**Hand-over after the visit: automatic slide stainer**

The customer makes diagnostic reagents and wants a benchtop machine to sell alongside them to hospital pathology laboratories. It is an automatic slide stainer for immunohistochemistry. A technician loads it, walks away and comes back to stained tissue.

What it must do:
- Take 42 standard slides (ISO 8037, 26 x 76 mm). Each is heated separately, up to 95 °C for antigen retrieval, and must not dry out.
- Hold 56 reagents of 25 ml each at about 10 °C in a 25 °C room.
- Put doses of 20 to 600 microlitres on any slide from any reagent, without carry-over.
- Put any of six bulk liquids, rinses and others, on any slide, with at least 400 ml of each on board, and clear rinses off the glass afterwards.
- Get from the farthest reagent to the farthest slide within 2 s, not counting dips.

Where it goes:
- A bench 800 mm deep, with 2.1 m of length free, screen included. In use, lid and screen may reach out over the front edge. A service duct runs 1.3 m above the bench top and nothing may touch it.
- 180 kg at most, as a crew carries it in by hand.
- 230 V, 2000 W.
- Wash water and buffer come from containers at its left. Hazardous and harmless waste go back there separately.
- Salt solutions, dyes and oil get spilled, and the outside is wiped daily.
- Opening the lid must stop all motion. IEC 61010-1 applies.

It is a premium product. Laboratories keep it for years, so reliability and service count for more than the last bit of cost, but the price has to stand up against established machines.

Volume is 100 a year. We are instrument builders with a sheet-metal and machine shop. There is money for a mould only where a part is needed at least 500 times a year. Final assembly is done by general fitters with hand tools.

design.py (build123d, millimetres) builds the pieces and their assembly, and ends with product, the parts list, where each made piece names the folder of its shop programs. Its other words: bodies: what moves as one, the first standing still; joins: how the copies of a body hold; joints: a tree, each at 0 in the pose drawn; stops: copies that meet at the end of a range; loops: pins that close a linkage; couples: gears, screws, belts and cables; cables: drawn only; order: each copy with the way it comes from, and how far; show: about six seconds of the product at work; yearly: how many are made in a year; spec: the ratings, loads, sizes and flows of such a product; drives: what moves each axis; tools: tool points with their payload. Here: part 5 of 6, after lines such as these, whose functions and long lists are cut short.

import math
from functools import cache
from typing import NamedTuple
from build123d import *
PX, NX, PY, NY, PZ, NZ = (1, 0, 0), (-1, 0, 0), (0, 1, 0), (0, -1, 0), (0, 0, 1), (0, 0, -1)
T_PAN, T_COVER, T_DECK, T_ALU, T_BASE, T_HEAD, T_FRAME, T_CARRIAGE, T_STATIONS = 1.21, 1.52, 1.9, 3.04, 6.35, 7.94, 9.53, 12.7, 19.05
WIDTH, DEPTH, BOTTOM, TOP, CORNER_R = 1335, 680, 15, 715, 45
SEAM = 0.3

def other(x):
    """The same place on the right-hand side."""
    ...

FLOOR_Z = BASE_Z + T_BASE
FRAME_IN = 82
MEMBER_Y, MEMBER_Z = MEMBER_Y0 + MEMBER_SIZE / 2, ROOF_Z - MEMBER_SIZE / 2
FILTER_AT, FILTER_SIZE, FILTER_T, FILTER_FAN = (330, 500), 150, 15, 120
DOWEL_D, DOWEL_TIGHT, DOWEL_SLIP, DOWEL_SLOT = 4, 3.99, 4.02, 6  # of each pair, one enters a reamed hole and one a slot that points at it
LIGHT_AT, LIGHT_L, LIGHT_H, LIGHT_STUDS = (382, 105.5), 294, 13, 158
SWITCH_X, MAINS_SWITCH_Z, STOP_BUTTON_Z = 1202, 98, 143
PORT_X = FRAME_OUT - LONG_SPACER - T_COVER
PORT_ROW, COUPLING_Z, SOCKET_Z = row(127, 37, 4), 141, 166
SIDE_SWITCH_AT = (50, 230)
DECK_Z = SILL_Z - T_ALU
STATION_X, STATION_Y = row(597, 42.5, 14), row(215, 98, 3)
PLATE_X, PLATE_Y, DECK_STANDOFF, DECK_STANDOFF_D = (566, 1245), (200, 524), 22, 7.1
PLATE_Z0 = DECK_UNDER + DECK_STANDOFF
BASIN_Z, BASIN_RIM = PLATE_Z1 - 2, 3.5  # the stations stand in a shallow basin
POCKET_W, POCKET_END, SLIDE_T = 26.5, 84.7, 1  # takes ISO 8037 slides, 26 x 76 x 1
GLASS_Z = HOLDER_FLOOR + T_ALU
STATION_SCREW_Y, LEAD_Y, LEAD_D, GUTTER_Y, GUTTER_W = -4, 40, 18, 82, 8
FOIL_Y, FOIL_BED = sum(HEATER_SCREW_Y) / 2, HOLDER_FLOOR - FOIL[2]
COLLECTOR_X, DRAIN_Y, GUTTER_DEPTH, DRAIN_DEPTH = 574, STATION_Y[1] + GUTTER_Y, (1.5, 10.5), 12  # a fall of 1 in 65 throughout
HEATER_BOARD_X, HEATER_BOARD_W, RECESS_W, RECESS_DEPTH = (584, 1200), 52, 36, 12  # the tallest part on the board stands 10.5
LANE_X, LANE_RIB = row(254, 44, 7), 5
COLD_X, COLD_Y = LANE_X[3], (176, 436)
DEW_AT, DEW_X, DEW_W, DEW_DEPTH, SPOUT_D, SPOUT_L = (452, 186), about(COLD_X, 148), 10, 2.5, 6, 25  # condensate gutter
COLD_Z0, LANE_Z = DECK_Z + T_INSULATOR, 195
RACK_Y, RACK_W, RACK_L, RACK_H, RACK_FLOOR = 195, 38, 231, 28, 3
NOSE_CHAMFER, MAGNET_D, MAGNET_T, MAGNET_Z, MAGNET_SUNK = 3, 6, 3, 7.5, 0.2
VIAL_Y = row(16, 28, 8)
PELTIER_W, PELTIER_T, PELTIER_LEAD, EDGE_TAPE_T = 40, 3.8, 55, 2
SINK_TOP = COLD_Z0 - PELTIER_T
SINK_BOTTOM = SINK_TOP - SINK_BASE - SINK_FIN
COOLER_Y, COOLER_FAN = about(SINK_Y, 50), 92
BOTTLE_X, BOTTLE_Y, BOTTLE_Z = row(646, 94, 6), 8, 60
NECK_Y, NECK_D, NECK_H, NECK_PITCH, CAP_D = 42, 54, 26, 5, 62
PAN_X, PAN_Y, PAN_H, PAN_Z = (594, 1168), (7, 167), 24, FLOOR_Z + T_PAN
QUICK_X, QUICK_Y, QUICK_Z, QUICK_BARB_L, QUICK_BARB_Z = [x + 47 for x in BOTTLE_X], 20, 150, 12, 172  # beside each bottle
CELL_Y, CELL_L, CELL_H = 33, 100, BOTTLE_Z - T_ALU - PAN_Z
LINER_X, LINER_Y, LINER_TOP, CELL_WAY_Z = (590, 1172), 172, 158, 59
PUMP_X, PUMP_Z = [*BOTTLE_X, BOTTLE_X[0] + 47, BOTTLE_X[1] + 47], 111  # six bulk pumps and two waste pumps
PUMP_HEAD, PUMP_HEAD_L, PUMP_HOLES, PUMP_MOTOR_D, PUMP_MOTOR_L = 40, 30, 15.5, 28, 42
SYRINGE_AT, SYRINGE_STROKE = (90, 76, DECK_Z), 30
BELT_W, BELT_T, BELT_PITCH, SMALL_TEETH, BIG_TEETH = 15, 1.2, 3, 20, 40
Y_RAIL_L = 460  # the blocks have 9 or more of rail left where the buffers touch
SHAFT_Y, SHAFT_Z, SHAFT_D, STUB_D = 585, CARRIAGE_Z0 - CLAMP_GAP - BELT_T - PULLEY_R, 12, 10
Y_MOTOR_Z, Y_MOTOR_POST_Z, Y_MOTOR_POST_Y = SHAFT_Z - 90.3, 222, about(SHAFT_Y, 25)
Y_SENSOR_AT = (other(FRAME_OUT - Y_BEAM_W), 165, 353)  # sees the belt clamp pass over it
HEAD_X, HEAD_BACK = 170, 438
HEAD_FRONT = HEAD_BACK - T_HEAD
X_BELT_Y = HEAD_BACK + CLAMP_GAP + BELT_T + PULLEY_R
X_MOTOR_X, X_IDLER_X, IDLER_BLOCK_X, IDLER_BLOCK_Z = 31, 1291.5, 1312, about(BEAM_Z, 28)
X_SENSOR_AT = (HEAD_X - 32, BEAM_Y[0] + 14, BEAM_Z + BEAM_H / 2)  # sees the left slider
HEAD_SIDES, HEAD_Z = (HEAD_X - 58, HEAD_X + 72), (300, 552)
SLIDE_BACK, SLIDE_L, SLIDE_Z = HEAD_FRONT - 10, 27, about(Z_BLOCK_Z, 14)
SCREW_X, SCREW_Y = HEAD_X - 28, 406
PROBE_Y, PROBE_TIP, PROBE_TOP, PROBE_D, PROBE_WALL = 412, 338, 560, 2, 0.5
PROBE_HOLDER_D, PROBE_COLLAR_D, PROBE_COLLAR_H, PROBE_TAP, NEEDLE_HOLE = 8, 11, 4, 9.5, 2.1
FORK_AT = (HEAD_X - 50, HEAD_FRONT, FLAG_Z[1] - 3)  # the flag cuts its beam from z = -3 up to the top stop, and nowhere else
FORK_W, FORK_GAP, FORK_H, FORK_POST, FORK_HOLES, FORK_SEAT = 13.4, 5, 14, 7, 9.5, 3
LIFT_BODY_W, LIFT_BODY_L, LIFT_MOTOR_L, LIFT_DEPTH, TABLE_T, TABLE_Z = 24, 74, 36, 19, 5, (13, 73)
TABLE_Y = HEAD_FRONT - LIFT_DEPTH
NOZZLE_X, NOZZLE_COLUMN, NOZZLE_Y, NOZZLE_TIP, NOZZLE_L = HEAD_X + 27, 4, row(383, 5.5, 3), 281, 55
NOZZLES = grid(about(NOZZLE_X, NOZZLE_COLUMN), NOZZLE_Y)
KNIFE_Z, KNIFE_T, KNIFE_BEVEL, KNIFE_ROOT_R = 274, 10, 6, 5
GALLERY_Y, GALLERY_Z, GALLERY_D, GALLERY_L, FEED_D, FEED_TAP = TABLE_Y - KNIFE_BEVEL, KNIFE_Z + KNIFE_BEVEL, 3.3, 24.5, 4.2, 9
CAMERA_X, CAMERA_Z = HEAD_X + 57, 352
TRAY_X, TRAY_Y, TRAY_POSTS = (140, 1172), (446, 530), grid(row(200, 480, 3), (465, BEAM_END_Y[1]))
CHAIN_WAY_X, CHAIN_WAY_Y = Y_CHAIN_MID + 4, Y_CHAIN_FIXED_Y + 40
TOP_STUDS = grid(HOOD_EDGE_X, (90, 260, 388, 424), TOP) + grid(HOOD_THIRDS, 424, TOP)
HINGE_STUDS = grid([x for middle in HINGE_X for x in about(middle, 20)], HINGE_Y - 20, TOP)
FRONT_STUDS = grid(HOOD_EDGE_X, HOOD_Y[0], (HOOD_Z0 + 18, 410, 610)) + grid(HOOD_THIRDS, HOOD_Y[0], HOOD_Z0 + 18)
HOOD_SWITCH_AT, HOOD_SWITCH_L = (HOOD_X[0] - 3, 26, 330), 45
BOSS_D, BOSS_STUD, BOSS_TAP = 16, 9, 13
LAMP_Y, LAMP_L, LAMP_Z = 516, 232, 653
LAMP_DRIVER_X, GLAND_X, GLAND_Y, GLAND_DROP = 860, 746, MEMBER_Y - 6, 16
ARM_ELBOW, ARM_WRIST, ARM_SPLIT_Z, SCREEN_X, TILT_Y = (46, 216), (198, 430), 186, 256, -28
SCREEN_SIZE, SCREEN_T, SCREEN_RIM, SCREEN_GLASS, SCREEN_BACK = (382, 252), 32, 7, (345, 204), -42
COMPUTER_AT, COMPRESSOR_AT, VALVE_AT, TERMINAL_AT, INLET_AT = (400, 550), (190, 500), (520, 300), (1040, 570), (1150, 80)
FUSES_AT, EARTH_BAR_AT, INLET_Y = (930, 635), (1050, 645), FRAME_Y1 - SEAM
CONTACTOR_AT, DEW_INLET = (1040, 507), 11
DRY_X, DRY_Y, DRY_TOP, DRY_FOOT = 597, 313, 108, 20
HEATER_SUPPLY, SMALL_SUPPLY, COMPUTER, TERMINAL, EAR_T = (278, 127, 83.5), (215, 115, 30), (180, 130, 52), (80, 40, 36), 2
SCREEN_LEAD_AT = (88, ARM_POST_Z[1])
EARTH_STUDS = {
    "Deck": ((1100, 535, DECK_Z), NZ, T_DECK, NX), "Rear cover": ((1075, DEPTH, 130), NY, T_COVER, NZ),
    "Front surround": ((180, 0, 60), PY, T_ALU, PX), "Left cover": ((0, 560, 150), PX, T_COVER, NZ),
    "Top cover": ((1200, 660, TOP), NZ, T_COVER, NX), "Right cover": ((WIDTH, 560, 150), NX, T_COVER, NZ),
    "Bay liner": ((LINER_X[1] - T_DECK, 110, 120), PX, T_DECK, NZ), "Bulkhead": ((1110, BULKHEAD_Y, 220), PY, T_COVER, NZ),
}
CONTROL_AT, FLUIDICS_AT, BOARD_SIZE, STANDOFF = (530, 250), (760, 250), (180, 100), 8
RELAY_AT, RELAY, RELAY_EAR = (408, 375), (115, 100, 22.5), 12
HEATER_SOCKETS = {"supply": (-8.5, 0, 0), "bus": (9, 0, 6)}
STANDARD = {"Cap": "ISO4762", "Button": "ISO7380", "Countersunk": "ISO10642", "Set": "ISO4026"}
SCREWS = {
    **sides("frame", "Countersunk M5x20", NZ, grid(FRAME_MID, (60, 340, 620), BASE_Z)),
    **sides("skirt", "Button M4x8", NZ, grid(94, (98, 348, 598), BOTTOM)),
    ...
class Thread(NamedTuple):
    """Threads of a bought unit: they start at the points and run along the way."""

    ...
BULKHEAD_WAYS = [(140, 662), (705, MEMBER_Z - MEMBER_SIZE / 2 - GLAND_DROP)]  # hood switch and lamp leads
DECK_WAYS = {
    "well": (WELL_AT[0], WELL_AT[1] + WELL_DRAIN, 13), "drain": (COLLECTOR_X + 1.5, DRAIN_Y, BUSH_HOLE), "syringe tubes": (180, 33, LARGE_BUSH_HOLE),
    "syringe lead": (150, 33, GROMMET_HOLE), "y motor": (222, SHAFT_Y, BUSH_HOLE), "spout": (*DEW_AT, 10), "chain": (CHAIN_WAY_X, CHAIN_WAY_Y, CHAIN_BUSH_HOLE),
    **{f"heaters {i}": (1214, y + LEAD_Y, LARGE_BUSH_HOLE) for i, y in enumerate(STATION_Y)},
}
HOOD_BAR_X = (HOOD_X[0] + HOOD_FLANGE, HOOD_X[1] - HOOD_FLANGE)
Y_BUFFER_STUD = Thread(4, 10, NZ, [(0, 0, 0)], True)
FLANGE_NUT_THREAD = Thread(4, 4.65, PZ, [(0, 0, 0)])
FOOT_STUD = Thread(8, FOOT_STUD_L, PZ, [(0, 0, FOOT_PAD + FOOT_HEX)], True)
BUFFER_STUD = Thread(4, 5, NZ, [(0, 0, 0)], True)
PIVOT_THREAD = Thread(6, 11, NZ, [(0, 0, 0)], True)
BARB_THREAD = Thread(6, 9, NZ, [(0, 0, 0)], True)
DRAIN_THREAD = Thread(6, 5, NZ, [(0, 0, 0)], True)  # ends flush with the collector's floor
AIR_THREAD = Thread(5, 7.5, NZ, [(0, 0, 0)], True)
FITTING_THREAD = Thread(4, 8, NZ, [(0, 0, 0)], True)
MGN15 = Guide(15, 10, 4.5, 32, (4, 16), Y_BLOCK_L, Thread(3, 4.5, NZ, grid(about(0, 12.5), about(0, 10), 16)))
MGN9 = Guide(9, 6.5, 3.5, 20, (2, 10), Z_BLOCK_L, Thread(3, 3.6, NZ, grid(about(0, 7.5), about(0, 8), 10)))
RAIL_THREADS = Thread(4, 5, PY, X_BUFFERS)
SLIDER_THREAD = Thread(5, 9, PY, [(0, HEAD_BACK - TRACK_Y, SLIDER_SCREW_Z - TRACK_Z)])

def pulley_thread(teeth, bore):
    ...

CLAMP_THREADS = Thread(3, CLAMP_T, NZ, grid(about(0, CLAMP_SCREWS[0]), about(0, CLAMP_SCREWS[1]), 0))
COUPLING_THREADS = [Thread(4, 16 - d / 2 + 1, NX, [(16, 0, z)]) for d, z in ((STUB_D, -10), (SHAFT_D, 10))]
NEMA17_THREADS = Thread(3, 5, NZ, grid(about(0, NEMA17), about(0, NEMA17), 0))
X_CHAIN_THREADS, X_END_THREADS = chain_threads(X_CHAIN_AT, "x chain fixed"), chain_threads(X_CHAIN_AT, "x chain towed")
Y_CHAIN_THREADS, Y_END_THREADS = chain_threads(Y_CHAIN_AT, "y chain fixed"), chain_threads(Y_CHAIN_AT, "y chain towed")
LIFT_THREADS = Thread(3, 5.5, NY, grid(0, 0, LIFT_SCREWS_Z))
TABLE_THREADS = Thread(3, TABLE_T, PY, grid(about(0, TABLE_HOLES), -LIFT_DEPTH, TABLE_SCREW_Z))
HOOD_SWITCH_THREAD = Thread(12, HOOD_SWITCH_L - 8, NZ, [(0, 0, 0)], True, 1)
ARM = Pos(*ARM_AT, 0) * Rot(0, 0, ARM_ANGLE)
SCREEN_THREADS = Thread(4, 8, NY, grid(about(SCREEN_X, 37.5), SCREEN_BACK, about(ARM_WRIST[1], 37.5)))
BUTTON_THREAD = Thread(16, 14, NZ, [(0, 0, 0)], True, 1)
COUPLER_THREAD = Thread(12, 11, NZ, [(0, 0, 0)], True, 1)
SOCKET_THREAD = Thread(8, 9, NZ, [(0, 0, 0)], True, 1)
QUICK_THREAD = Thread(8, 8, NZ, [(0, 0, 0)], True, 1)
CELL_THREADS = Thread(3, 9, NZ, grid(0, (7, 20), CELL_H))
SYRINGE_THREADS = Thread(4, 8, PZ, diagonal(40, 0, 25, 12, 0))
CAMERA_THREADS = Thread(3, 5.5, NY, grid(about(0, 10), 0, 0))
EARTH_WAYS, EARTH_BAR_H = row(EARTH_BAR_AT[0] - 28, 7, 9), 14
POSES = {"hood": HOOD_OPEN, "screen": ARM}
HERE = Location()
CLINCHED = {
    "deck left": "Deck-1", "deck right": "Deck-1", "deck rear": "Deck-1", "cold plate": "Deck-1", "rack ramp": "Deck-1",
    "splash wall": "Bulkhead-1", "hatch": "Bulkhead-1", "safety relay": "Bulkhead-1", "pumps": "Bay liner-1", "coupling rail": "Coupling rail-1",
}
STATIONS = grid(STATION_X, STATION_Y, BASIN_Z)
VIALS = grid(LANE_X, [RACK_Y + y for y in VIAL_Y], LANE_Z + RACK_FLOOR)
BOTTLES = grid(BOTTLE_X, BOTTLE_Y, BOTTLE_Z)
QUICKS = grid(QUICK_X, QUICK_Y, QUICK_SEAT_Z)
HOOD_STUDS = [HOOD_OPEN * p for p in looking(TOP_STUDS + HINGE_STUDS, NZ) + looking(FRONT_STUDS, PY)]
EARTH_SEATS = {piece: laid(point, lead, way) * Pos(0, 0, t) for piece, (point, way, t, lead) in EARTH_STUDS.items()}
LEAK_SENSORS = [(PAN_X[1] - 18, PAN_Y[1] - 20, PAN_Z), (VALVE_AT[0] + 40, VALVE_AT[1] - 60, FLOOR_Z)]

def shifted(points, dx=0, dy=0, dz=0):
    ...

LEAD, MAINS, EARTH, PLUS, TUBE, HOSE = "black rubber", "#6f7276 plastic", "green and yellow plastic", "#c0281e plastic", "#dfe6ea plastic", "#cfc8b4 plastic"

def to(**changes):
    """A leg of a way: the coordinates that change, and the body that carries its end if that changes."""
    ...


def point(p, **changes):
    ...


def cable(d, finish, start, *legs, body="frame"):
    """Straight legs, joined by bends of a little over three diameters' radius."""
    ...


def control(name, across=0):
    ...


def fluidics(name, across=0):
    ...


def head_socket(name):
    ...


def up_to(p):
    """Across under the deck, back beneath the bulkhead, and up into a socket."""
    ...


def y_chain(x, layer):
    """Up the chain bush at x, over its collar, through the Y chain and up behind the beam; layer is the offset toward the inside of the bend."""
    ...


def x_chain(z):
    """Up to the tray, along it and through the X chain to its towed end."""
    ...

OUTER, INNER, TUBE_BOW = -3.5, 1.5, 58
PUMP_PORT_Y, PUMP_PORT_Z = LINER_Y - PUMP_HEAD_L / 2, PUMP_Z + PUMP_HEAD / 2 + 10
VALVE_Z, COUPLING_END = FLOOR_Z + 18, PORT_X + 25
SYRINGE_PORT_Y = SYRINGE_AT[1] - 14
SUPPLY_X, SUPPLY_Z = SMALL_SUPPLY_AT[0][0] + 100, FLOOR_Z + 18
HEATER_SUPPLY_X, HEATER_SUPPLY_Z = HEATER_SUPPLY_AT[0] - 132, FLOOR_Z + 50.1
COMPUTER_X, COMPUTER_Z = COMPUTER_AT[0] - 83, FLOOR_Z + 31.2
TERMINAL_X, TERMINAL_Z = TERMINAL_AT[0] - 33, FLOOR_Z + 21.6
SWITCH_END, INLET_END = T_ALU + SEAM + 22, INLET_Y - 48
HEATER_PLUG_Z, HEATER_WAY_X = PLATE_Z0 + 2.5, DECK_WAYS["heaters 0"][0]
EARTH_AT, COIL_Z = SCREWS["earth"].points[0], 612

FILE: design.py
def nozzle_tube(k, start, *legs):
    """Each liquid has its own tube as far as its nozzle, and the last brings the knife's air; their bow gives the lift its stroke."""
    x, y, z, end = CHAIN_WAY_X - 12 + 4 * k, 386 + 5.5 * k, 582 - 4 * k, [*NOZZLES, (NOZZLE_X, GALLERY_Y)][k]
    down = to(x=HEAD_X + 20), to(y=y), to(z=540), to(y=y - TUBE_BOW, z=485), to(z=420), point(end, z=360, body="knife"), to(z=NOZZLE_TIP + NOZZLE_L)
    return cable(3, TUBE, start, *legs, *y_chain(x, OUTER), *x_chain(z), *down)

def probe_tube():
    """From the syringe's valve to a coil over the probe, which stretches as the probe dips."""
    x = CHAIN_WAY_X - 2
    tube = cable(
        2.5, TUBE, (190, SYRINGE_PORT_Y, DECK_Z + 116), to(y=33), to(z=166), to(y=380), to(x=x), *y_chain(x, INNER), *x_chain(596),
        to(x=HEAD_X + 14), to(y=PROBE_Y + 30), to(y=PROBE_Y + 14, z=COIL_Z), to(y=PROBE_Y),
    )
    for quarter in range(1, 23):
        a = math.radians(90 * quarter)
        place = [round(v, 1) for v in (HEAD_X + 6 + 8 * math.cos(a), PROBE_Y - 8 * math.sin(a), COIL_Z - quarter)]
        tube["through"].append(["head", place, [round(-math.sin(a)), round(-math.cos(a)), -0.08]])
    tube["through"] += [["head", [HEAD_X, PROBE_Y + 10, 578], NZ], ["probe", [HEAD_X, PROBE_Y, PROBE_TOP], NZ]]
    return tube


def earth_lead(piece, *legs):
    """From a panel's stud to its own way on the earth bar."""
    start = tuple((EARTH_SEATS[piece] * Pos(15, 0, 1.6)).position)
    return cable(3, EARTH, start, *legs, to(x=earth_way(piece), y=EARTH_BAR_AT[1]), to(z=FLOOR_Z + EARTH_BAR_H))


def earth_way(piece):
    return EARTH_WAYS[1 + list(EARTH_STUDS).index(piece)]


def screen_lead():
    def on_arm(p, body):
        return point((ARM * Pos(*p)).position, body=body)

    return cable(
        5, LEAD, (COMPUTER_X, COMPUTER_AT[1] + 15, COMPUTER_Z), to(z=DRY_TOP + 8), to(y=475), to(x=WIDTH - 35), to(y=SCREEN_LEAD_AT[0]), to(z=SCREEN_LEAD_AT[1]), to(x=WIDTH + 40),
        on_arm((ARM_ELBOW[0], 25, ARM_ELBOW[1] + 10), "arm"), on_arm((165, 25, 370), "arm"), on_arm((225, 25, 360), "arm"), on_arm((225, SCREEN_BACK, 360), "screen"),
    )


TUBES = [
    *[
        tube
        for x, (u, v, _) in zip(BOTTLE_X, QUICKS)
        for tube in (
            cable(3, TUBE, (x, BOTTLE_Y + NECK_Y, BOTTLE_Z + 4), to(z=170), to(x=x + 38, y=v + 22), to(z=130), to(x=u, y=v), to(z=QUICK_Z)),
            cable(3, TUBE, (u, v + QUICK_BARB_L, QUICK_BARB_Z), to(y=110), to(x=x - 9, y=PUMP_PORT_Y, z=164), to(z=PUMP_PORT_Z)),
        )
    ],
    *[
        nozzle_tube(k, (x + 9, PUMP_PORT_Y, PUMP_PORT_Z), to(z=163 + 3 * k), to(x=280), to(y=CHAIN_WAY_Y + OUTER, z=147 + 3.6 * k))
        for k, x in enumerate(BOTTLE_X)
    ],
    nozzle_tube(6, (COMPRESSOR_AT[0], COMPRESSOR_AT[1] - 32, FLOOR_Z + 94), to(z=169), to(y=CHAIN_WAY_Y + OUTER)),
    probe_tube(),
    # wash water and buffer, from outside to the syringe's valve
    *[
        cable(4, TUBE, (COUPLING_END, y, COUPLING_Z), to(x=95), to(x=120, z=z), to(x=x), to(y=33), to(z=port), to(y=SYRINGE_PORT_Y))
        for y, x, z, port in zip(PORT_ROW[2:], (178, 184), (126, 119), (DECK_Z + 102, DECK_Z + 109))
    ],
    # the cooler's condensate, 14 g/h at most, falls to the waste valve; the harmless waste's pump clears it every quarter hour, in a run or not;
    # between a hazardous step and the first rinse after it, the hazardous waste's pump does so instead
    cable(8, HOSE, (*DEW_AT, LANE_Z - DEW_DEPTH - SPOUT_L), to(z=VALVE_Z), to(x=VALVE_AT[0] - DEW_INLET), to(y=VALVE_AT[1] - 31)),
    # waste: the steps that give hazardous and harmless waste are run in turn, and the valve sends each to its own pump and coupling;
    # the first rinse after a hazardous step still goes to the hazardous side
    cable(8, HOSE, (*DECK_WAYS["well"][:2], DECK_Z - 14), to(z=VALVE_Z), to(x=460), to(y=VALVE_AT[1]), to(x=VALVE_AT[0] - 31)),
    cable(8, HOSE, (COLLECTOR_X, DRAIN_Y, PLATE_Z0 - 14), to(z=VALVE_Z), to(x=VALVE_AT[0]), to(y=VALVE_AT[1] + 31)),
    cable(6, HOSE, (VALVE_AT[0] + 31, VALVE_AT[1], VALVE_Z), to(x=PUMP_X[6] - 9), to(z=170), to(y=PUMP_PORT_Y), to(z=PUMP_PORT_Z)),
    cable(6, HOSE, (VALVE_AT[0], VALVE_AT[1] - 31, VALVE_Z), to(y=236), to(z=90), to(x=PUMP_X[7] - 9), to(z=170), to(y=PUMP_PORT_Y), to(z=PUMP_PORT_Z)),
    *[
        cable(6, HOSE, (x + 9, PUMP_PORT_Y, PUMP_PORT_Z), to(z=172), to(x=560, y=lane), to(x=470, y=y, z=COUPLING_Z), to(x=COUPLING_END))
        for x, lane, y in zip(PUMP_X[6:], (140, 128), PORT_ROW[1::-1])
    ],
]

SUPPLY_LEADS = [
    cable(6, MAINS, (INLET_AT[0] + 10, INLET_END, INLET_AT[1]), to(y=600), to(x=SWITCH_X), to(y=120), to(y=70, z=MAINS_SWITCH_Z - 8), to(y=SWITCH_END)),
    cable(6, MAINS, (SWITCH_X, SWITCH_END, MAINS_SWITCH_Z + 8), to(y=70), to(x=1228, y=150, z=40), to(y=TERMINAL_AT[1]), to(x=TERMINAL_AT[0] + 40)),
    cable(3, EARTH, (INLET_AT[0] - 10, INLET_END, INLET_AT[1]), to(y=605), to(x=EARTH_AT[0] + 45, y=585, z=FLOOR_Z + 1.6), to(y=EARTH_AT[1]), to(x=EARTH_AT[0] + 15)),
    cable(3, EARTH, (EARTH_AT[0] + 10, *EARTH_AT[1:]), to(z=80), to(x=TERMINAL_AT[0] + 33, y=TERMINAL_AT[1]), to(z=FLOOR_Z + 36)),
    cable(3, EARTH, (TERMINAL_AT[0] + 17, TERMINAL_AT[1], FLOOR_Z + 36), to(z=85), to(x=EARTH_WAYS[0], y=EARTH_BAR_AT[1]), to(z=FLOOR_Z + EARTH_BAR_H)),
    earth_lead("Deck", to(x=earth_way("Deck")), to(z=100)),
    earth_lead("Rear cover", to(z=90)),
    earth_lead("Front surround", to(x=240), to(y=672), to(z=DRY_TOP + 6), to(x=earth_way("Front surround"))),
    earth_lead("Left cover", to(z=70), to(x=110), to(y=668), to(z=DRY_TOP + 6), to(x=earth_way("Left cover"))),
    earth_lead("Top cover", to(x=1040), to(z=105)),
    earth_lead("Right cover", to(z=110), to(x=1100)),
    earth_lead("Bay liner", to(z=66), to(x=1190, y=150), to(y=618), to(x=earth_way("Bay liner"))),
    earth_lead("Bulkhead", to(z=120)),
    cable(7, MAINS, (TERMINAL_X, TERMINAL_AT[1] - 14, TERMINAL_Z), to(z=95), to(y=CONTACTOR_AT[1] + 2), to(z=TERMINAL_Z)),
    cable(7, MAINS, (TERMINAL_X, CONTACTOR_AT[1] - 12, TERMINAL_Z), to(z=132), to(x=HEATER_SUPPLY_X, y=450), to(z=HEATER_SUPPLY_Z)),
    cable(7, MAINS, (TERMINAL_X, TERMINAL_AT[1], TERMINAL_Z), to(z=85), to(x=SUPPLY_X + 50), to(y=435), to(x=SUPPLY_X), to(z=SUPPLY_Z)),
    cable(7, MAINS, (TERMINAL_X, TERMINAL_AT[1] + 14, TERMINAL_Z), to(z=85), to(x=SUPPLY_X), to(z=SUPPLY_Z)),
    cable(6, LEAD, (SUPPLY_X, 350, SUPPLY_Z), to(z=DRY_TOP + 8), *up_to(control("supply"))),
    cable(6, LEAD, (SUPPLY_X, 500, SUPPLY_Z), to(z=108), to(x=fluidics("supply")[0], y=560), *up_to(fluidics("supply"))[1:]),
    cable(7, PLUS, (HEATER_SUPPLY_X, 410, HEATER_SUPPLY_Z), to(z=112), to(x=FUSES_AT[0] - 33, y=FUSES_AT[1]), to(z=TERMINAL_Z)),
    *[
        cable(
            3.5, finish, start, to(z=122 + 10 * i + 5 * pole), to(x=HEATER_WAY_X - 30, y=(490, start[1])[pole]),
            to(x=HEATER_WAY_X, y=y + LEAD_Y + HEATER_SOCKETS["supply"][0] + 5 * pole - 2.5), to(z=HEATER_PLUG_Z), to(x=HEATER_BOARD_X[1]),
        )
        for i, y in enumerate(STATION_Y)
        for pole, finish, start in ((0, PLUS, (FUSES_AT[0] - 2 + 16 * i, FUSES_AT[1], FLOOR_Z + 36)), (1, LEAD, (HEATER_SUPPLY_X, 353 + 16 * i, HEATER_SUPPLY_Z)))
    ],
]

BUS_Y = [y + LEAD_Y + HEATER_SOCKETS["bus"][0] for y in STATION_Y]
CONTROL_LEADS = [
    cable(5, LEAD, (COMPUTER_X, COMPUTER_AT[1] + 50, COMPUTER_Z), to(z=114), *up_to(control("computer"))),
    cable(4, LEAD, control("bus"), to(z=325), *up_to(fluidics("bus"))[::2]),
    cable(4, LEAD, fluidics("heater bus"), to(z=152), to(y=620), to(x=HEATER_WAY_X), to(y=BUS_Y[2] + 2), to(z=HEATER_PLUG_Z), to(x=HEATER_BOARD_X[1])),
    *[
        cable(4, LEAD, (HEATER_BOARD_X[1], start - 2, HEATER_PLUG_Z), to(x=HEATER_WAY_X), to(z=166), to(y=end + 2), to(z=HEATER_PLUG_Z), to(x=HEATER_BOARD_X[1]))
        for start, end in zip(BUS_Y[1:], BUS_Y)
    ],
    cable(3, LEAD, (SWITCH_X, T_ALU + SEAM + 28, STOP_BUTTON_Z), to(y=70), to(x=1232), to(y=608), *up_to(control("stop"))),
    cable(3, LEAD, (22, *SIDE_SWITCH_AT), to(x=50), to(y=380), to(z=130), to(x=135), to(y=626), *up_to(control("prime"))),
    cable(3, LEAD, (LIGHT_AT[0] + 140, T_ALU + 12, LIGHT_AT[1]), to(y=120), *up_to(control("light bar"))),
    cable(3, LEAD, control("contactor"), to(z=315), to(x=645), to(z=126), to(y=CONTACTOR_AT[1]), to(x=CONTACTOR_AT[0] + 17), to(z=FLOOR_Z + TERMINAL[2])),
    cable(
        3, LEAD, (RELAY_AT[0] - RELAY[0] / 2, control("safety relay")[1], 400), to(x=BULKHEAD_WAYS[0][0]), to(z=BULKHEAD_WAYS[0][1]), to(y=HOOD_SWITCH_AT[1]), to(z=HOOD_SWITCH_AT[2]),
        to(x=HOOD_SWITCH_AT[0] - HOOD_SWITCH_L),
    ),
    cable(4, LEAD, control("safety relay"), to(z=RELAY_AT[1] - RELAY[1] / 2)),
    cable(3, LEAD, control("lamps"), to(z=400), to(x=BULKHEAD_WAYS[1][0]), to(z=BULKHEAD_WAYS[1][1]), to(y=GLAND_Y), to(x=LAMP_DRIVER_X - 74)),
    *[
        cable(2.5, LEAD, (LAMP_DRIVER_X + s * 58, MEMBER_Y + 5, 667), to(x=end - s * 60), to(x=end - s * 20, z=LAMP_Z), to(x=end))
        for s, end in ((-1, FRAME_IN + 10), (1, other(FRAME_IN) - 10))
    ],
    cable(6, LEAD, (DECK_WAYS["y motor"][0], SHAFT_Y, Y_MOTOR_Z - 24.5), to(z=138), *up_to(control("y motor"))),
    cable(3, LEAD, (Y_SENSOR_AT[0] + 4, Y_SENSOR_AT[1] + 26, Y_SENSOR_AT[2]), to(y=215), to(z=128), to(y=540), to(x=1238), to(y=580, z=147), to(y=614), *up_to(control("y home"))),
    cable(6, LEAD, control("x motor"), to(z=146), to(y=600), to(x=98.5), *y_chain(98.5, INNER), to(z=520), to(x=72, y=X_BELT_Y), to(x=X_MOTOR_X + 21)),
    cable(3, LEAD, control("x home"), to(z=152), to(y=594), to(x=104), *y_chain(104, INNER), to(z=515), to(y=X_SENSOR_AT[1]), to(z=X_SENSOR_AT[2] + 4), to(x=X_SENSOR_AT[0] - 26)),
    cable(
        5, LEAD, control("head"), to(z=153), to(y=565), to(x=114), *y_chain(114, INNER), *x_chain(591),
        to(x=186), to(y=head_socket("bus")[1]), to(x=head_socket("bus")[0], z=565), to(z=head_socket("bus")[2]),
    ),
    cable(
        4, LEAD, (COMPUTER_X, COMPUTER_AT[1] + 32, COMPUTER_Z), to(z=125), to(x=120), *y_chain(120, INNER), *x_chain(586),
        to(x=188), to(y=HEAD_FRONT - 26), to(x=CAMERA_X + 6), to(z=CAMERA_Z + 20),
    ),
    cable(4, LEAD, head_socket("motor"), to(z=405), to(y=368), to(z=580), to(x=SCREW_X), to(y=SCREW_Y - 21), body="head"),
    cable(2.5, LEAD, head_socket("home"), to(z=562), to(y=373), to(x=FORK_AT[0] - 4.6), to(y=HEAD_FRONT - 7), to(z=FORK_AT[2] + FORK_POST / 2), body="head"),
    cable(3, LEAD, head_socket("lift"), to(x=HEAD_SIDES[1] + 10), to(z=HEAD_Z[0] + LIFT_BODY_L + LIFT_MOTOR_L / 2), to(x=NOZZLE_X + 10), body="head"),
    cable(1.2, PLUS, head_socket("probe"), to(z=415), to(y=378), to(x=HEAD_X), to(z=SLIDE_Z[1] + PROBE_COLLAR_H + 2, body="probe"), to(y=PROBE_Y - 3), body="head"),
    screen_lead(),
    # each heater's lead is 60 longer, folded in the dry room, so that a lifted holder bares its plug
    *[cable(2.5, LEAD, (x, y + LEAD_Y, PLATE_Z0), to(z=z + FOIL_BED)) for x, y, z in STATIONS],
]

FLUIDICS_LEADS = [
    # each pump has a plug of its own on its motor, and slack to come out through the bay
    *[cable(2.5, LEAD, (x, LINER_Y + PUMP_MOTOR_L, PUMP_Z), to(y=230), to(y=266 + 3 * i, z=126), *up_to(fluidics("pumps", 10.5 - 3 * i))) for i, x in enumerate(PUMP_X)],
    *[cable(3, LEAD, (x, CELL_Y + CELL_L, PAN_Z + 14), to(y=142), to(y=160, z=CELL_WAY_Z), to(y=250 + 4 * i), to(z=120), *up_to(fluidics("cells", 3.6 * i - 9))) for i, x in enumerate(BOTTLE_X)],
    *[
        cable(2.5, LEAD, (PORT_X + 9, y, SOCKET_Z), to(x=50), to(x=62, y=y - 12, z=148), to(x=150 - 3 * i), to(y=500), to(y=530, z=134), to(y=618 + 3 * i), *up_to(fluidics("levels", 3 * i - 3)))
        for i, y in enumerate(PORT_ROW)
    ],
    cable(2.5, LEAD, shifted(LEAK_SENSORS, dz=8)[0], to(z=166), to(y=296), to(z=114), *up_to(fluidics("levels", -6))),
    cable(2.5, LEAD, shifted(LEAK_SENSORS, dz=8)[1], to(z=114), *up_to(fluidics("levels", -6))),
    cable(3, LEAD, (COMPRESSOR_AT[0], COMPRESSOR_AT[1] + 60, FLOOR_Z + 34), to(y=590), to(z=130), *up_to(fluidics("air", 1.6))),
    cable(3, LEAD, (*VALVE_AT, FLOOR_Z + 72), to(z=130), *up_to(fluidics("air", -1.6))),
    *[cable(2.5, LEAD, (COLD_X + PELTIER_W / 2, y, SINK_TOP + PELTIER_T / 2), to(x=COLD_X + PELTIER_LEAD), to(z=139), *up_to(fluidics("coolers", 9 * i - 4.5))) for i, y in enumerate(COOLER_Y)],
    *[cable(2.5, LEAD, (COLD_X + COOLER_FAN / 2, y + 22, SINK_BOTTOM - 20), *up_to(fluidics("coolers", 3 * i - 1.5))) for i, y in enumerate(COOLER_Y)],
    cable(4, LEAD, (DECK_WAYS["syringe lead"][0], SYRINGE_AT[1] - 22, DECK_Z + 20), to(y=33), to(z=134), to(y=185), to(x=260), to(y=452), *up_to(fluidics("syringe"))),
    cable(2.5, LEAD, fluidics("fan"), to(z=FILTER_AT[1] - 30), to(x=FILTER_AT[0] + FILTER_FAN / 2)),
]

CABLES = SUPPLY_LEADS + CONTROL_LEADS + FLUIDICS_LEADS + TUBES


# ---------------------------------------------------------------- product


def each(piece, last, first=1):
    return [f"{piece}-{i}" for i in range(first, last + 1)]


def one(*pieces):
    return [f"{piece}-1" for piece in pieces]


def screw_name(kind):
    return kind.replace(" ", " screw ")


def screws(name):
    """The copies of a set of screws."""
    kind, before = SCREWS[name].kind, list(SCREWS)[: list(SCREWS).index(name)]
    first = sum(len(SCREWS[n].points) for n in before if SCREWS[n].kind == kind)
    return each(screw_name(kind), first + len(SCREWS[name].points), first + 1)


def screws_on(body):
    return [copy for name, s in SCREWS.items() if s.body == body for copy in screws(name)]


def clinch_nuts(name):
    first = sum(len(SCREWS[n].points) for n in list(CLINCHED)[: list(CLINCHED).index(name)])
    return each("Clinch nut", first + len(SCREWS[name].points), first + 1)


def turn(way, pose):
    return [round(v, 6) for v in (Rot(*pose.orientation) * Pos(*way)).position]


def put(names, way=None, travel=60, **more):
    names = [names] if isinstance(names, str) else names
    return {"put": names, **({"from": way, "travel": travel} if way else {}), **more}


def drive(*names, room=6):
    """A step for each set of screws."""
    return [put(screws(n), turn(SCREWS[n].way, POSES.get(SCREWS[n].body, HERE)), SCREWS[n].length + room) for n in names]


def lead_in(names, *path):
    return {"put": names, "path": path}


def both(*names):
    return [f"{name} {hand}" for name in names for hand in ("left", "right")]


def press_in(name):
    return put(clinch_nuts(name), [-v for v in SCREWS[name].way], 8)


def earthed(piece):
    """The steps that give a panel its stud, the lug of its earth lead and the nut."""
    i, way = list(EARTH_STUDS).index(piece) + 1, EARTH_STUDS[piece][1]
    return [put(f"Earth stud-{i}", [-v for v in way], 15), put(f"Earth lug-{i}", way, 12), put(f"Flange nut-{len(HOOD_STUDS) + i}", way, 12)]


def group(name, *steps):
    return {"group": name, "steps": list(steps)}


def made(material, finish, *names):
    return {name: {"folder": name.lower().replace(" ", "_"), "material": material, "finish": finish} for name in names}


def bought(what, finish, grams=None, *threads, **more):
    listed = [t for thread in threads for t in thread.listed()]
    return {"bought": what, "finish": finish, **({"grams": grams} if grams else {}), **({"threads": listed} if listed else {}), **more}


WHITE, BLACK, ANODISED, STEEL = "#f4f4f2 paint", "#1b1c1f paint", "aluminium", "stainless steel"
BLACK_PLASTIC, WHITE_PLASTIC = "#18181a plastic", "#f0f0ec plastic"
ALU_SHEET, ALU_PLATE, ALU_PROFILE, STEEL_SHEET = "aluminium 5052-H32", "aluminium 6061-T6", "aluminium 6063-T6", "steel DC01"
Y_MOTOR_NAME = "stepper motor NEMA 23 with encoder, 24 V 2 A 1.2 N m"
X_MOTOR_NAME = "stepper motor NEMA 17 with encoder and 40 mm shaft, 24 V 2 A 0.65 N m"
Z_MOTOR_NAME = "stepper motor NEMA 17 with encoder, lead screw Tr8x8 and nut, 24 V 1.5 A 0.4 N m"
SYRINGE_NAME = "syringe pump 2.5 ml, 30 mm stroke, with stepper motor and valve, 24 V 20 W"
LIFT_NAME = "electric slide table 24 wide, 38 mm stroke, with NEMA 8 stepper motor, lead screw Tr5x4, home switch and CAN driver, 24 V 8 W"
Y_GUIDE_NAME = f"linear guide MGN15, rail {Y_RAIL_L} with blocks"
X_GUIDE_NAME = "dry linear guide, double round-track rail 10-80 with sliders"
ARM_NAME, SCREEN_NAME = "monitor arm with friction pivots, VESA 75", "touch screen 15.6 inch, 24 V 12 W"
IDLER_NAME, HINGE_NAME = "idler pulley HTD 3M 20 teeth with ball bearings", "butt hinge 70 mm"
LOCKING_STRUT_NAME, STRUT_NAME = "gas spring 6/15, 150 N, with half-round locking sleeve", "gas spring 6/15, 150 N"
STRUTS = ("Gas spring", "Plain spring")  # left and right; only the left one locks, so that one hand is free for the hood
X_CHAIN_NAME, Y_CHAIN_NAME = "cable chain 72 x 20, R28, end brackets with brass inserts", "cable chain 40 x 20, R38, end brackets with brass inserts"

PIECES = {
    **made(ALU_PLATE, ANODISED, "Base plate", "Spacer post", "Lifting post", "Motor plate", "Left carriage", "Right carriage", "Clamp spacer", "End plate", "Idler block"),
    **made(ALU_PLATE, ANODISED, "Head plate", "Z shelf", "Z slide", "Strut block", "Deck pillar", "Motor mount", "Steady plate"),
    **made(ALU_PLATE, "#1b1c1f anodised aluminium", "Left frame", "Right frame", "Partition", "Front block", "Bearing block"),
    **made(ALU_PLATE, "#34373d anodised aluminium", "Cold plate", "Rack"),
    **made(ALU_PLATE, "#34373d paint", "Station plate"),
    **made(ALU_PROFILE, "#2a2b2e anodised aluminium", "Roof member", "Y beam"),
    **made(ALU_PROFILE, ANODISED, "X beam", "Heat sink"),
    **made(ALU_SHEET, WHITE, "Front surround", "Sill", "Left hood side", "Right hood side", "Hinge bar", "Handle bar"),
    **made(ALU_SHEET, BLACK, "Cradle", "Y tow arm", "X tow arm", "Chain tray"),
    **made(ALU_SHEET, "#3c4442 paint", "Heater plate"),
    **made(STEEL_SHEET, WHITE, "Top cover", "Skirt", "Left cover", "Right cover", "Rear cover", "Port panel"),
    **made(STEEL_SHEET, BLACK, "Bulkhead", "Hatch", "Splash wall", "Deck", "Coupling rail", "Drip plate", "Bay liner"),
    **made("stainless steel 304", STEEL, "Drain pan", "Dry wall", "Duct half", "Cross shaft", "Inlet bracket", "Z flag", "Stripper"),
    **made("stainless steel 303", STEEL, "Stub shaft", "Idler axle", "Strut boss"),
    **made("stainless steel 316", STEEL, "Probe", "Nozzle"),
    **made("acrylic", "#0b3fb0 plastic", "Top pane", "Front pane"),
    **made("acrylic", "#9ccb3b plastic", "Edge band"),
    **made("acrylic", "#aab4ae plastic", "Light lens"),
    **made("PVC", "#77787c plastic", "Hose pad"),
    **made("acetal (POM)", BLACK_PLASTIC, "Divider", "Ledge", "Z foot"),
    **made("foam", "black rubber", "Insulator", "Fan gasket"),
    **made("PETG", BLACK_PLASTIC, "Rack ramp"),
    **made("acetal (POM)", WHITE_PLASTIC, "Wash well", "Probe holder", "Nozzle block"),
    **made("PPS-GF40", BLACK_PLASTIC, "Slide holder"),
    **made("PPS-GF40", "#d9d0bc plastic", "Slide stop"),
    **made("ABS", "#2b2d33 plastic", "Rack handle"),
    **made("PP", WHITE_PLASTIC, "Vial"),
    **made("PP", "#7cc22e plastic", "Vial cap"),
    **made("HDPE", "#dfe2e4 plastic", "Bottle"),
    **made("FR4", "green", "Control board", "Fluidics board", "Heater board", "Head board"),
    **{screw_name(s.kind): {"bought": f"{STANDARD[s.kind.split()[0]]} {s.kind.split()[1]}", "finish": STEEL} for s in SCREWS.values()},
    "Clinch nut": {"bought": "CLINCH M4"},
    "Standoff": {"bought": f"STANDOFF M3x{STANDOFF}"},
    "Deck standoff": {"bought": f"STANDOFF M5x{DECK_STANDOFF}", "finish": "blackened steel"},
    "Band stud": {"bought": "STUD M4x25", "finish": WHITE},
    "Light stud": {"bought": "STUD M4x12", "finish": WHITE},
    "Hood stud": {"bought": "STUD M4x12", "finish": WHITE},
    "Earth stud": {"bought": "STUD M4x10", "finish": WHITE},
    "Flange nut": bought("flange nut DIN 6923 M4, self-locking", STEEL, 1.5, FLANGE_NUT_THREAD),
    "Nut M4": {"bought": "ISO4032 M4"},
    "Button nut": {"bought": "ISO4035 M16x1"},
    "Coupling nut": {"bought": "ISO4035 M12x1"},
    "Socket nut": {"bought": "ISO4035 M8x1"},
    "Bottle coupling nut": {"bought": "ISO4035 M8x1", "finish": STEEL},
    "Foot nut": {"bought": "ISO4035 M8"},
    "Bumper": {"bought": "FOOT 10x3"},
    "Hood magnet": {"bought": "MAGNET 15x5"},
    "Switch nut": {"bought": "ISO4035 M12x1"},
    "Rack magnet": {"bought": f"MAGNET {MAGNET_D}x{MAGNET_T}"},
    "Lane magnet": {"bought": f"MAGNET {MAGNET_D}x{MAGNET_T}"},
    "Y dowel": {"bought": f"ISO2338 {DOWEL_D}x12"},
    "X dowel": {"bought": f"ISO2338 {DOWEL_D}x16"},
    "Shaft bearing outer ring": {"bought": "BEARING 6801"},
    "Shaft bearing inner ring": {"bought": "BEARING 6801"},
    "Steady outer ring": {"bought": "BEARING 625"},
    "Steady inner ring": {"bought": "BEARING 625"},
    "Bearing outer ring": {"bought": "BEARING 6800"},
    "Bearing inner ring": {"bought": "BEARING 6800"},
    "Shim": bought("shim ring 10 x 13 x 3", STEEL),
    "Bearing spacer": bought("bearing spacer 17 x 19 x 18", STEEL),
    "Shaft sleeve": bought("bearing spacer 10 x 13 x 12", STEEL),
    "Large washer": bought("large washer ISO 7093 M5", STEEL),
    "Long spacer": bought("spacer 8 x 4.3 x 40", "#1b1c1f anodised aluminium", 4, material=ALU_PLATE),
    "Steady spacer": bought("steel spacer 6 x 3.2 x 25", STEEL),
    "Cold spacer": bought("nylon spacer 8 x 4.3 x 6", WHITE_PLASTIC, material="PA6"),
    "Septum": bought("silicone septum plug with cross slit, for a 10 mm neck", "#7cc22e plastic", material="silicone"),
    "Board spacer": bought("nylon spacer 6 x 3.2 x 6", WHITE_PLASTIC, material="PA6"),
    "Foot": bought("levelling foot 40 with spanner flats and stud M8 x 25", BLACK_PLASTIC, 40, FOOT_STUD),
    "Y buffer": bought("rubber buffer 15 x 15, 70 Shore A, with stud M4 x 10", "black rubber", 6, Y_BUFFER_STUD),
    "Buffer": bought("rubber buffer 10 x 12 with M4 stud", "black rubber", 2, BUFFER_STUD),
    "Pivot screw": bought("shoulder screw ISO 7379 8 x 10 M6", "brass", 10, PIVOT_THREAD),
    "Hose barb": bought("plastic hose barb M6 for 6 mm hose, with thread sealant", WHITE_PLASTIC, 0.6, BARB_THREAD, material="PP"),
    "Drain barb": bought("plastic hose barb M6 x 5 long for 6 mm hose, with thread sealant", WHITE_PLASTIC, 0.5, DRAIN_THREAD, material="PP"),
    "Air barb": bought("plastic hose barb M5 for 3 mm tube, with thread sealant", WHITE_PLASTIC, 0.3, AIR_THREAD, material="PP"),
    "Edge tape": bought("self-adhesive closed-cell foam tape 19 x 2", "black rubber", material="foam"),
    "Probe fitting": bought("swaged ferrule fitting M4 for 2 mm capillary", STEEL, 1.3, FITTING_THREAD, material="stainless steel 316"),
    "Spout": bought("flanged drain spout for 6 mm hose", STEEL, 2.6, material="stainless steel 316"),
    "Grip": bought("snap-in recessed pull 128 x 34", "#e9e8e0 plastic", 22, material="ABS"),
    "Prime switch": bought("snap-in rocker switch 24 V", BLACK_PLASTIC, 14, material="PA6"),
    "Mains switch": bought("snap-in rocker switch, two poles, 250 V 16 A, with insulating boot", "#2f9e44 plastic", 12, material="PA6"),
    "Mains inlet": bought("snap-in mains inlet IEC C14 with fuse 10 A, filter and insulating boot", BLACK_PLASTIC, 70, material="PA6"),
    "Stop button": bought("latching stop button 16 mm, 24 V 2 A", "blackened steel", 20, BUTTON_THREAD),
    "Hose coupling": bought("panel quick coupling with shut-off and compression end", WHITE_PLASTIC, 8, COUPLER_THREAD, material="PP"),
    "Bottle coupling": bought("panel elbow quick coupling M8 x 1 with shut-off for 3 mm tube", WHITE_PLASTIC, 1.5, QUICK_THREAD, material="PP"),
    "Sensor socket": bought("panel socket M8 for a level sensor", BLACK_PLASTIC, 4, SOCKET_THREAD),
    "Hinge leaf": bought(HINGE_NAME, "#dedfda paint", 60),
    "Hinge flap": bought(HINGE_NAME, "#dedfda paint", 45),
    "Gas spring rod": bought(LOCKING_STRUT_NAME, "blackened steel", 105),
    "Gas spring tube": bought(LOCKING_STRUT_NAME, BLACK, 110),
    "Plain spring rod": bought(STRUT_NAME, "blackened steel", 60),
    "Plain spring tube": bought(STRUT_NAME, BLACK, 110),
    "Hood switch": bought("magnetic safety switch M12 x 1, front face active, closes at 10 mm, 24 V 0.4 A", BLACK_PLASTIC, 20, HOOD_SWITCH_THREAD),
    "Home sensor": bought("reflective optical sensor, side-looking, 2 to 10 mm, 5 V", BLACK_PLASTIC, 12),
    "Fork sensor": bought("slotted optical switch, through-beam, 5 mm gap, 5 V", BLACK_PLASTIC, 3),
    "Lead gland": bought("brass cable gland M12 on an angle bracket", "brass", 45),
    "Lamp": bought("LED bar lamp 24 V 3 W", "#ffffff plastic", 45),
    "Light bar": bought("LED status bar 24 V 2 W", ANODISED, 70),
    "Lamp driver": bought("LED driver 24 V 10 W", "#6b655e paint", 110),
    "Arm base": bought(ARM_NAME, "#2c2c2e paint", 450),
    "Arm link": bought(ARM_NAME, "#2c2c2e paint", 1100),
    "Arm head": bought(ARM_NAME, "#2c2c2e paint", 250),
    "Screen": bought(SCREEN_NAME, "#232326 plastic", 2600, SCREEN_THREADS),
    "Screen glass": bought(SCREEN_NAME, "#e4ebf7 plastic", 350, material="glass"),
    "Foil heater": bought("foil heater 24 V 30 W with thermistor and thermal fuse", "#b5651d plastic", 2),
    "Cooling module": bought("thermoelectric module 40 x 40 with thermistor, 24 V 60 W", "#f2f2f2 plastic", 24),
    "Cooler fan": bought("fan 92 x 25, 24 V 3 W", BLACK_PLASTIC, 95),
    "Filter fan": bought("fan 120 x 25, 24 V 4 W", BLACK_PLASTIC, 160),
    "Filter": bought("fan filter 150 x 150 x 15 with snap-on cover and activated carbon mat", BLACK_PLASTIC, 190),
    "Bottle cap": bought("vented screw cap 56 mm with tube port", WHITE_PLASTIC, 20, material="PP"),
    "Load cell": bought("single-point load cell 3 kg", ANODISED, 95, CELL_THREADS),
    "Pump": bought("diaphragm liquid pump with check valves and compression fittings, 24 V 6 W", BLACK_PLASTIC, 190),
    "Leak sensor": bought("optical leak sensor 5 V", BLACK_PLASTIC, 10),
    "Compressor": bought("diaphragm air compressor 24 V 30 W on rubber mounts", "#55585c paint", 900),
    "Waste valve": bought("solenoid diverter valve with a three-way inlet manifold and check valve, 24 V 6 W", BLACK_PLASTIC, 240),
    "Syringe pump": bought(SYRINGE_NAME, ANODISED, 780, SYRINGE_THREADS),
    "Plunger": bought(SYRINGE_NAME, STEEL, 25),
    "Lift body": bought(LIFT_NAME, ANODISED, 140, LIFT_THREADS),
    "Lift table": bought(LIFT_NAME, ANODISED, 25, TABLE_THREADS),
    "Camera": bought("USB camera 29 x 29 with lens, 5 V 2 W", BLACK, 85, CAMERA_THREADS),
    "Heater supply": bought("power supply 230 V to 24 V 1500 W with fan and mounting brackets", ANODISED, 3000),
    "Supply": bought("power supply 230 V to 24 V 320 W with overload cut-out and mounting brackets", ANODISED, 900),
    "Computer": bought("fanless computer 24 V 30 W", "#3a3c40 paint", 1400),
    "Mains terminal": bought("covered terminal block 250 V 16 A", "#8c8f94 plastic", 90),
    "Fuse block": bought("covered blade fuse block 32 V, common feed, three fuses 20 A", BLACK_PLASTIC, 110),
    "Contactor": bought("covered contactor, two poles, 250 V 25 A, coil 24 V 2.5 W", "#8c8f94 plastic", 130),
    "Safety relay": bought("safety relay with prompt contacts and contacts delayed by 0.2 s, with mounting plate, 24 V 3 W", "#8c8f94 plastic", 230),
    "Earth bar": bought("earth bar, nine ways", "brass", 85),
    "Toothed washer": bought("toothed lock washer DIN 6797 M4", STEEL),
    "Earth lug": bought("ring terminal M4", "brass", 1),
    "Y rail": bought(Y_GUIDE_NAME, STEEL, 485),
    "Y block": bought(Y_GUIDE_NAME, STEEL, 60, MGN15.thread),
    "Z rail": bought("linear guide MGN9H, rail 182 with block", STEEL, 70),
    "Z block": bought("linear guide MGN9H, rail 182 with block", STEEL, 26, MGN9.thread),
    "X rail": bought(X_GUIDE_NAME, "#8d9092 anodised aluminium", 1500, RAIL_THREADS),
    "X slider": bought(X_GUIDE_NAME, "#55585c paint", 30, SLIDER_THREAD),
    "Y motor": bought(Y_MOTOR_NAME, BLACK, 730),
    "Y rotor": bought(Y_MOTOR_NAME, STEEL, 48),

    "X motor": bought(X_MOTOR_NAME, BLACK, 490, NEMA17_THREADS),
    "X rotor": bought(X_MOTOR_NAME, STEEL, 43),
    "Z motor": bought(Z_MOTOR_NAME, BLACK, 260, NEMA17_THREADS),
    "Lead screw": bought(Z_MOTOR_NAME, STEEL, 120),
    "Lead nut": bought(Z_MOTOR_NAME, "brass", 12),
    "Y pulley": bought("timing pulley HTD 3M 20 teeth, bore 10", ANODISED, 16, pulley_thread(SMALL_TEETH, STUB_D)),
    "Y motor pulley": bought("timing pulley HTD 3M 20 teeth, bore 6.35", ANODISED, 18, pulley_thread(SMALL_TEETH, 6.35)),
    "X pulley": bought("timing pulley HTD 3M 20 teeth, bore 5", ANODISED, 19, pulley_thread(SMALL_TEETH, 5)),
    "Big pulley": bought("timing pulley HTD 3M 40 teeth, bore 12", ANODISED, 58, pulley_thread(BIG_TEETH, SHAFT_D)),
    "Idler": bought(IDLER_NAME, ANODISED, 10),
    "Idler sleeve": bought(IDLER_NAME, STEEL, 8),
    "Coupling": bought("shaft coupling 32 x 35, bores 10 and 12", ANODISED, 75, *COUPLING_THREADS),
    "Belt clamp": bought("belt clamp plate HTD 3M 15", ANODISED, 10, CLAMP_THREADS),
    "Reduction belt": bought("timing belt HTD 3M 15, 273 long", "black rubber", 11, material="rubber"),
    "Y belt": bought("open timing belt HTD 3M 15, 1071 long", "#e8ecec plastic", 42, material="TPU"),
    "X belt": bought("open timing belt HTD 3M 15, 2582 long", "#e8ecec plastic", 100, material="TPU"),
    "Y chain": bought(Y_CHAIN_NAME, BLACK_PLASTIC, 140, *Y_CHAIN_THREADS, material="PA6"),
    "Y chain end": bought(Y_CHAIN_NAME, BLACK_PLASTIC, 11, *Y_END_THREADS, material="PA6"),
    "X chain": bought(X_CHAIN_NAME, "#26282c plastic", 310, *X_CHAIN_THREADS, material="PA6"),
    "X chain end": bought(X_CHAIN_NAME, "#26282c plastic", 16, *X_END_THREADS, material="PA6"),
    "Grommet": bought("snap-in cable grommet for a 12 mm hole in 1.5 mm sheet", "black rubber", material="rubber"),
    "Small bush": bought("snap-in cable grommet for a 12 mm hole in 2 mm sheet", "black rubber", material="rubber"),
    "Bush": bought("snap-in cable grommet with 8 mm collar for a 16 mm hole in 2 mm sheet", "black rubber", material="rubber"),
    "Lead seal": bought("slit silicone sealing grommet for a 2.5 mm lead, 18 mm hole, 5 mm wall", "black rubber", material="silicone"),
    "Large bush": bought("snap-in cable grommet with 8 mm collar for a 30 mm hole in 2 mm sheet", "black rubber", material="rubber"),
    "Chain bush": bought("snap-in cable grommet with 8 mm collar for a 40 mm hole in 2 mm sheet", "black rubber", material="rubber"),
}
PIECES["Strut boss"]["threads"] = Thread(6, BOSS_STUD, NZ, [(0, 0, 0)], True).listed()

N_STATIONS, N_VIALS, N_LANES, N_BOTTLES = len(STATIONS), len(VIALS), len(LANE_X), len(BOTTLES)
IN_RACK = len(VIAL_Y)
DECK_BUSHES, LINER_BUSHES = ["Small bush-1", *each("Bush", 2), *each("Large bush", 4), "Chain bush-1"], each("Small bush", 1 + N_BOTTLES, 2)
TRAY_SPACERS = each("Long spacer", 5 + len(TRAY_POSTS), 6)
N_TOP, N_UPPER, N_HOOD = len(TOP_STUDS), len(TOP_STUDS + HINGE_STUDS), len(HOOD_STUDS)
STUD_SHEETS = [
    "Left hood side" if x < HOOD_BAR_X[0] else "Right hood side" if x > HOOD_BAR_X[1] else "Hinge bar" if z == TOP else "Handle bar"
    for x, _, z in TOP_STUDS + HINGE_STUDS + FRONT_STUDS
]

BODIES = {
    "frame": ["Base plate-1"],
    "beam": [
        *one("Left carriage", "Right carriage", "X beam", "X rail", "Motor mount", "X motor", "X belt", "Idler block", "Chain tray", "X chain", "Y tow arm", "Y chain end"),
        *each("Y block", 4), *each("End plate", 2), *each("Clamp spacer", 2), *each("Belt clamp", 2), *each("Y buffer", 4), *each("Buffer", 2), "Idler sleeve-3", "Home sensor-2", *screws_on("beam"),
        *one("Steady plate", "Steady outer ring"), *each("Steady spacer", 4), *each("X dowel", 4), *TRAY_SPACERS,
    ],
    "head": [
        *one("Head plate", "X tow arm", "Z shelf", "Z foot", "Z rail", "Z motor", "Fork sensor", "Stripper", "Lift body", "Camera", "Head board", "X chain end"),
        *each("X slider", 4), *each("Board spacer", 4), "Clamp spacer-3", "Belt clamp-3", *screws_on("head"),
    ],
    "probe": [*one("Z block", "Z slide", "Z flag", "Lead nut", "Probe holder", "Probe fitting", "Probe"), *screws_on("probe")],
    "knife": [*one("Lift table", "Nozzle block", "Air barb"), *each("Nozzle", len(NOZZLES)), *screws_on("knife")],
    "cross shaft": [
        *one("Cross shaft", "Big pulley", "Shaft bearing inner ring"), *each("Coupling", 2), *each("Stub shaft", 2), *each("Y pulley", 2), *each("Shim", 2), *each("Shaft sleeve", 2),
        *each("Bearing inner ring", 4), *screws_on("cross shaft"),
    ],
    "y rotor": [*one("Y rotor", "Y motor pulley"), *screws_on("y rotor")],
    "x rotor": [*one("X rotor", "X pulley", "Steady inner ring"), *screws_on("x rotor")],
    "z rotor": one("Lead screw"),
    **{f"idler {i}": [f"Idler-{i}"] for i in (1, 2, 3)},
    "plunger": one("Plunger"),
    "hood": [
        *one("Left hood side", "Right hood side", "Hinge bar", "Handle bar", "Top pane", "Front pane", "Hood magnet"),
        *each("Strut block", 2), *each("Hinge flap", 3), *each("Pivot screw", 4, 3), *each("Hood stud", N_HOOD), *each("Flange nut", N_HOOD), *screws_on("hood"),
    ],
    **{f"{part} {i}": one(f"{strut} {part}") for part in ("rod", "tube") for i, strut in enumerate(STRUTS, 1)},
    **{f"cap {i}": [f"Bottle cap-{i}"] for i in range(1, N_BOTTLES + 1)},
    "arm": one("Arm link"),
    "screen": [*one("Arm head", "Screen", "Screen glass"), *screws_on("screen")],
    **{
        f"rack {i}": [f"Rack-{i}", f"Rack handle-{i}", f"Rack magnet-{i}", *[c for p in ("Vial", "Vial cap", "Septum") for c in each(p, IN_RACK * i, IN_RACK * (i - 1) + 1)]]
        for i in range(1, N_LANES + 1)
    },
}


def joined(how, first, second):
    second = [second] * len(first) if isinstance(second, str) else second
    return [[a, b, how] for a, b in zip(first, second)]


JOINS = [
    *[j for name, sheet in CLINCHED.items() for j in joined("press", clinch_nuts(name), sheet)],
    *joined("press", each("Standoff", 8), "Bulkhead-1"),
    *joined("press", each("Band stud", 6) + each("Light stud", 2), "Front surround-1"),
    *joined("press", each("Bearing outer ring", 4), each("Bearing block", 2) * 2),
    *joined("press", each("Bearing inner ring", 4), each("Stub shaft", 2) * 2),
    # These two bearings slide into line with their shafts, and retaining compound then holds both rings.
    *joined("glue", one("Shaft bearing outer ring", "Shaft bearing inner ring"), one("Motor plate", "Cross shaft")),
    *joined("glue", one("Steady outer ring", "Steady inner ring"), one("Steady plate", "X rotor")),
    *joined("press", each("Y dowel", 4) + each("X dowel", 4), each("Y beam", 2) * 2 + one("X beam") * 4),
    *joined("press", each("Septum", N_VIALS), each("Vial cap", N_VIALS)),
    *joined("press", each("Deck standoff", 6), "Deck-1"),
    *joined("press", each("Hood stud", N_HOOD), one(*STUD_SHEETS)),
    *joined("press", each("Earth stud", len(EARTH_STUDS)), one(*EARTH_STUDS)),
    ["Probe fitting-1", "Probe-1", "crimp"],
    *joined("snap", ["Grip-1", "Grip-2", "Prime switch-1", "Mains switch-1", "Mains inlet-1"], one("Left cover", "Right cover", "Left cover", "Bay liner", "Inlet bracket")),
    *joined("snap", each("Grommet", 6), one("Right cover", *["Bulkhead"] * 2, *["Dry wall"] * 3)),
    *joined("snap", DECK_BUSHES, "Deck-1"),
    *joined("snap", LINER_BUSHES, "Bay liner-1"),
    *joined("snap", each("Lead seal", N_STATIONS), "Station plate-1"),
    ["Spout-1", "Cold plate-1", "glue"],  # silicone, under its rim
    *joined("glue", each("Cooling module", 2), "Cold plate-1"),  # thermal adhesive
    *joined("glue", one("Left frame", "Right frame", "Bulkhead", "Insulator"), "Deck-1"),  # a bead of silicone along each seam
    *joined("glue", ["Dry wall-1", "Leak sensor-2"], "Base plate-1"),  # silicone
    *joined("glue", one("Insulator", "Edge tape", "Fan gasket"), one("Cold plate", "Cold plate", "Rear cover")),  # self-adhesive
    *joined("glue", each("Rack handle", N_LANES) + each("Rack magnet", N_LANES), each("Rack", N_LANES) * 2),  # epoxy
    *joined("glue", each("Lane magnet", N_LANES), "Cold plate-1"),  # each pair draws its rack home and holds it with about 5 N
    *joined("weld", one("Hinge bar", "Handle bar"), "Left hood side-1"),  # TIG, dressed flush
    *joined("weld", one("Hinge bar", "Handle bar"), "Right hood side-1"),
    *joined("glue", one("Top pane", "Hood magnet", "Hose pad", "Light lens", "Leak sensor"), one("Front pane", "Left hood side", "Left cover", "Light bar", "Drain pan")),
    ["Sill-1", "Front surround-1", "weld"],  # TIG, dressed flush
    *joined("glue", each("Bumper", 2), "Sill-1"),
    ["Drip plate-1", "Deck-1", "rests"],
    *joined("glue", each("Heater plate", N_STATIONS), each("Slide holder", N_STATIONS)),  # high-temperature silicone on the bare underside, as a seal only
    *joined("glue", each("Foil heater", N_STATIONS), each("Heater plate", N_STATIONS)),  # silicone transfer adhesive, on the bare underside
    *joined("weld", each("Vial cap", N_VIALS), each("Vial", N_VIALS)),  # ultrasonic
    *joined("rests", each("Vial", N_VIALS), [rack for rack in each("Rack", N_LANES) for _ in VIAL_Y]),
    *joined("rests", each("Bottle", N_BOTTLES), each("Cradle", N_BOTTLES)),
]


def joint(name, kind, on, moves, place, axis, limits=None, **more):
    return {"name": name, "type": kind, "on": on, "moves": moves, "at": place, "axis": axis, **({"range": limits} if limits else {}), **more}


TO_VIAL = {"x": LANE_X[3] - HEAD_X, "y": RACK_Y + VIAL_Y[5] - PROBE_Y}
TO_SLIDE = {"x": STATION_X[3] - HEAD_X, "y": STATION_Y[0] + 55 - PROBE_Y}
TO_WIPE = {"x": STATION_X[3] - NOZZLE_X, "y": round(STATION_Y[0] + 26 - TABLE_Y)}
OVER_SLIDE, WIPE_HEIGHT, WIPE_L = round(BASIN_Z + GLASS_Z + SLIDE_T + 4 - PROBE_TIP), round(BASIN_Z + GLASS_Z + SLIDE_T + 2 - KNIFE_Z), 58
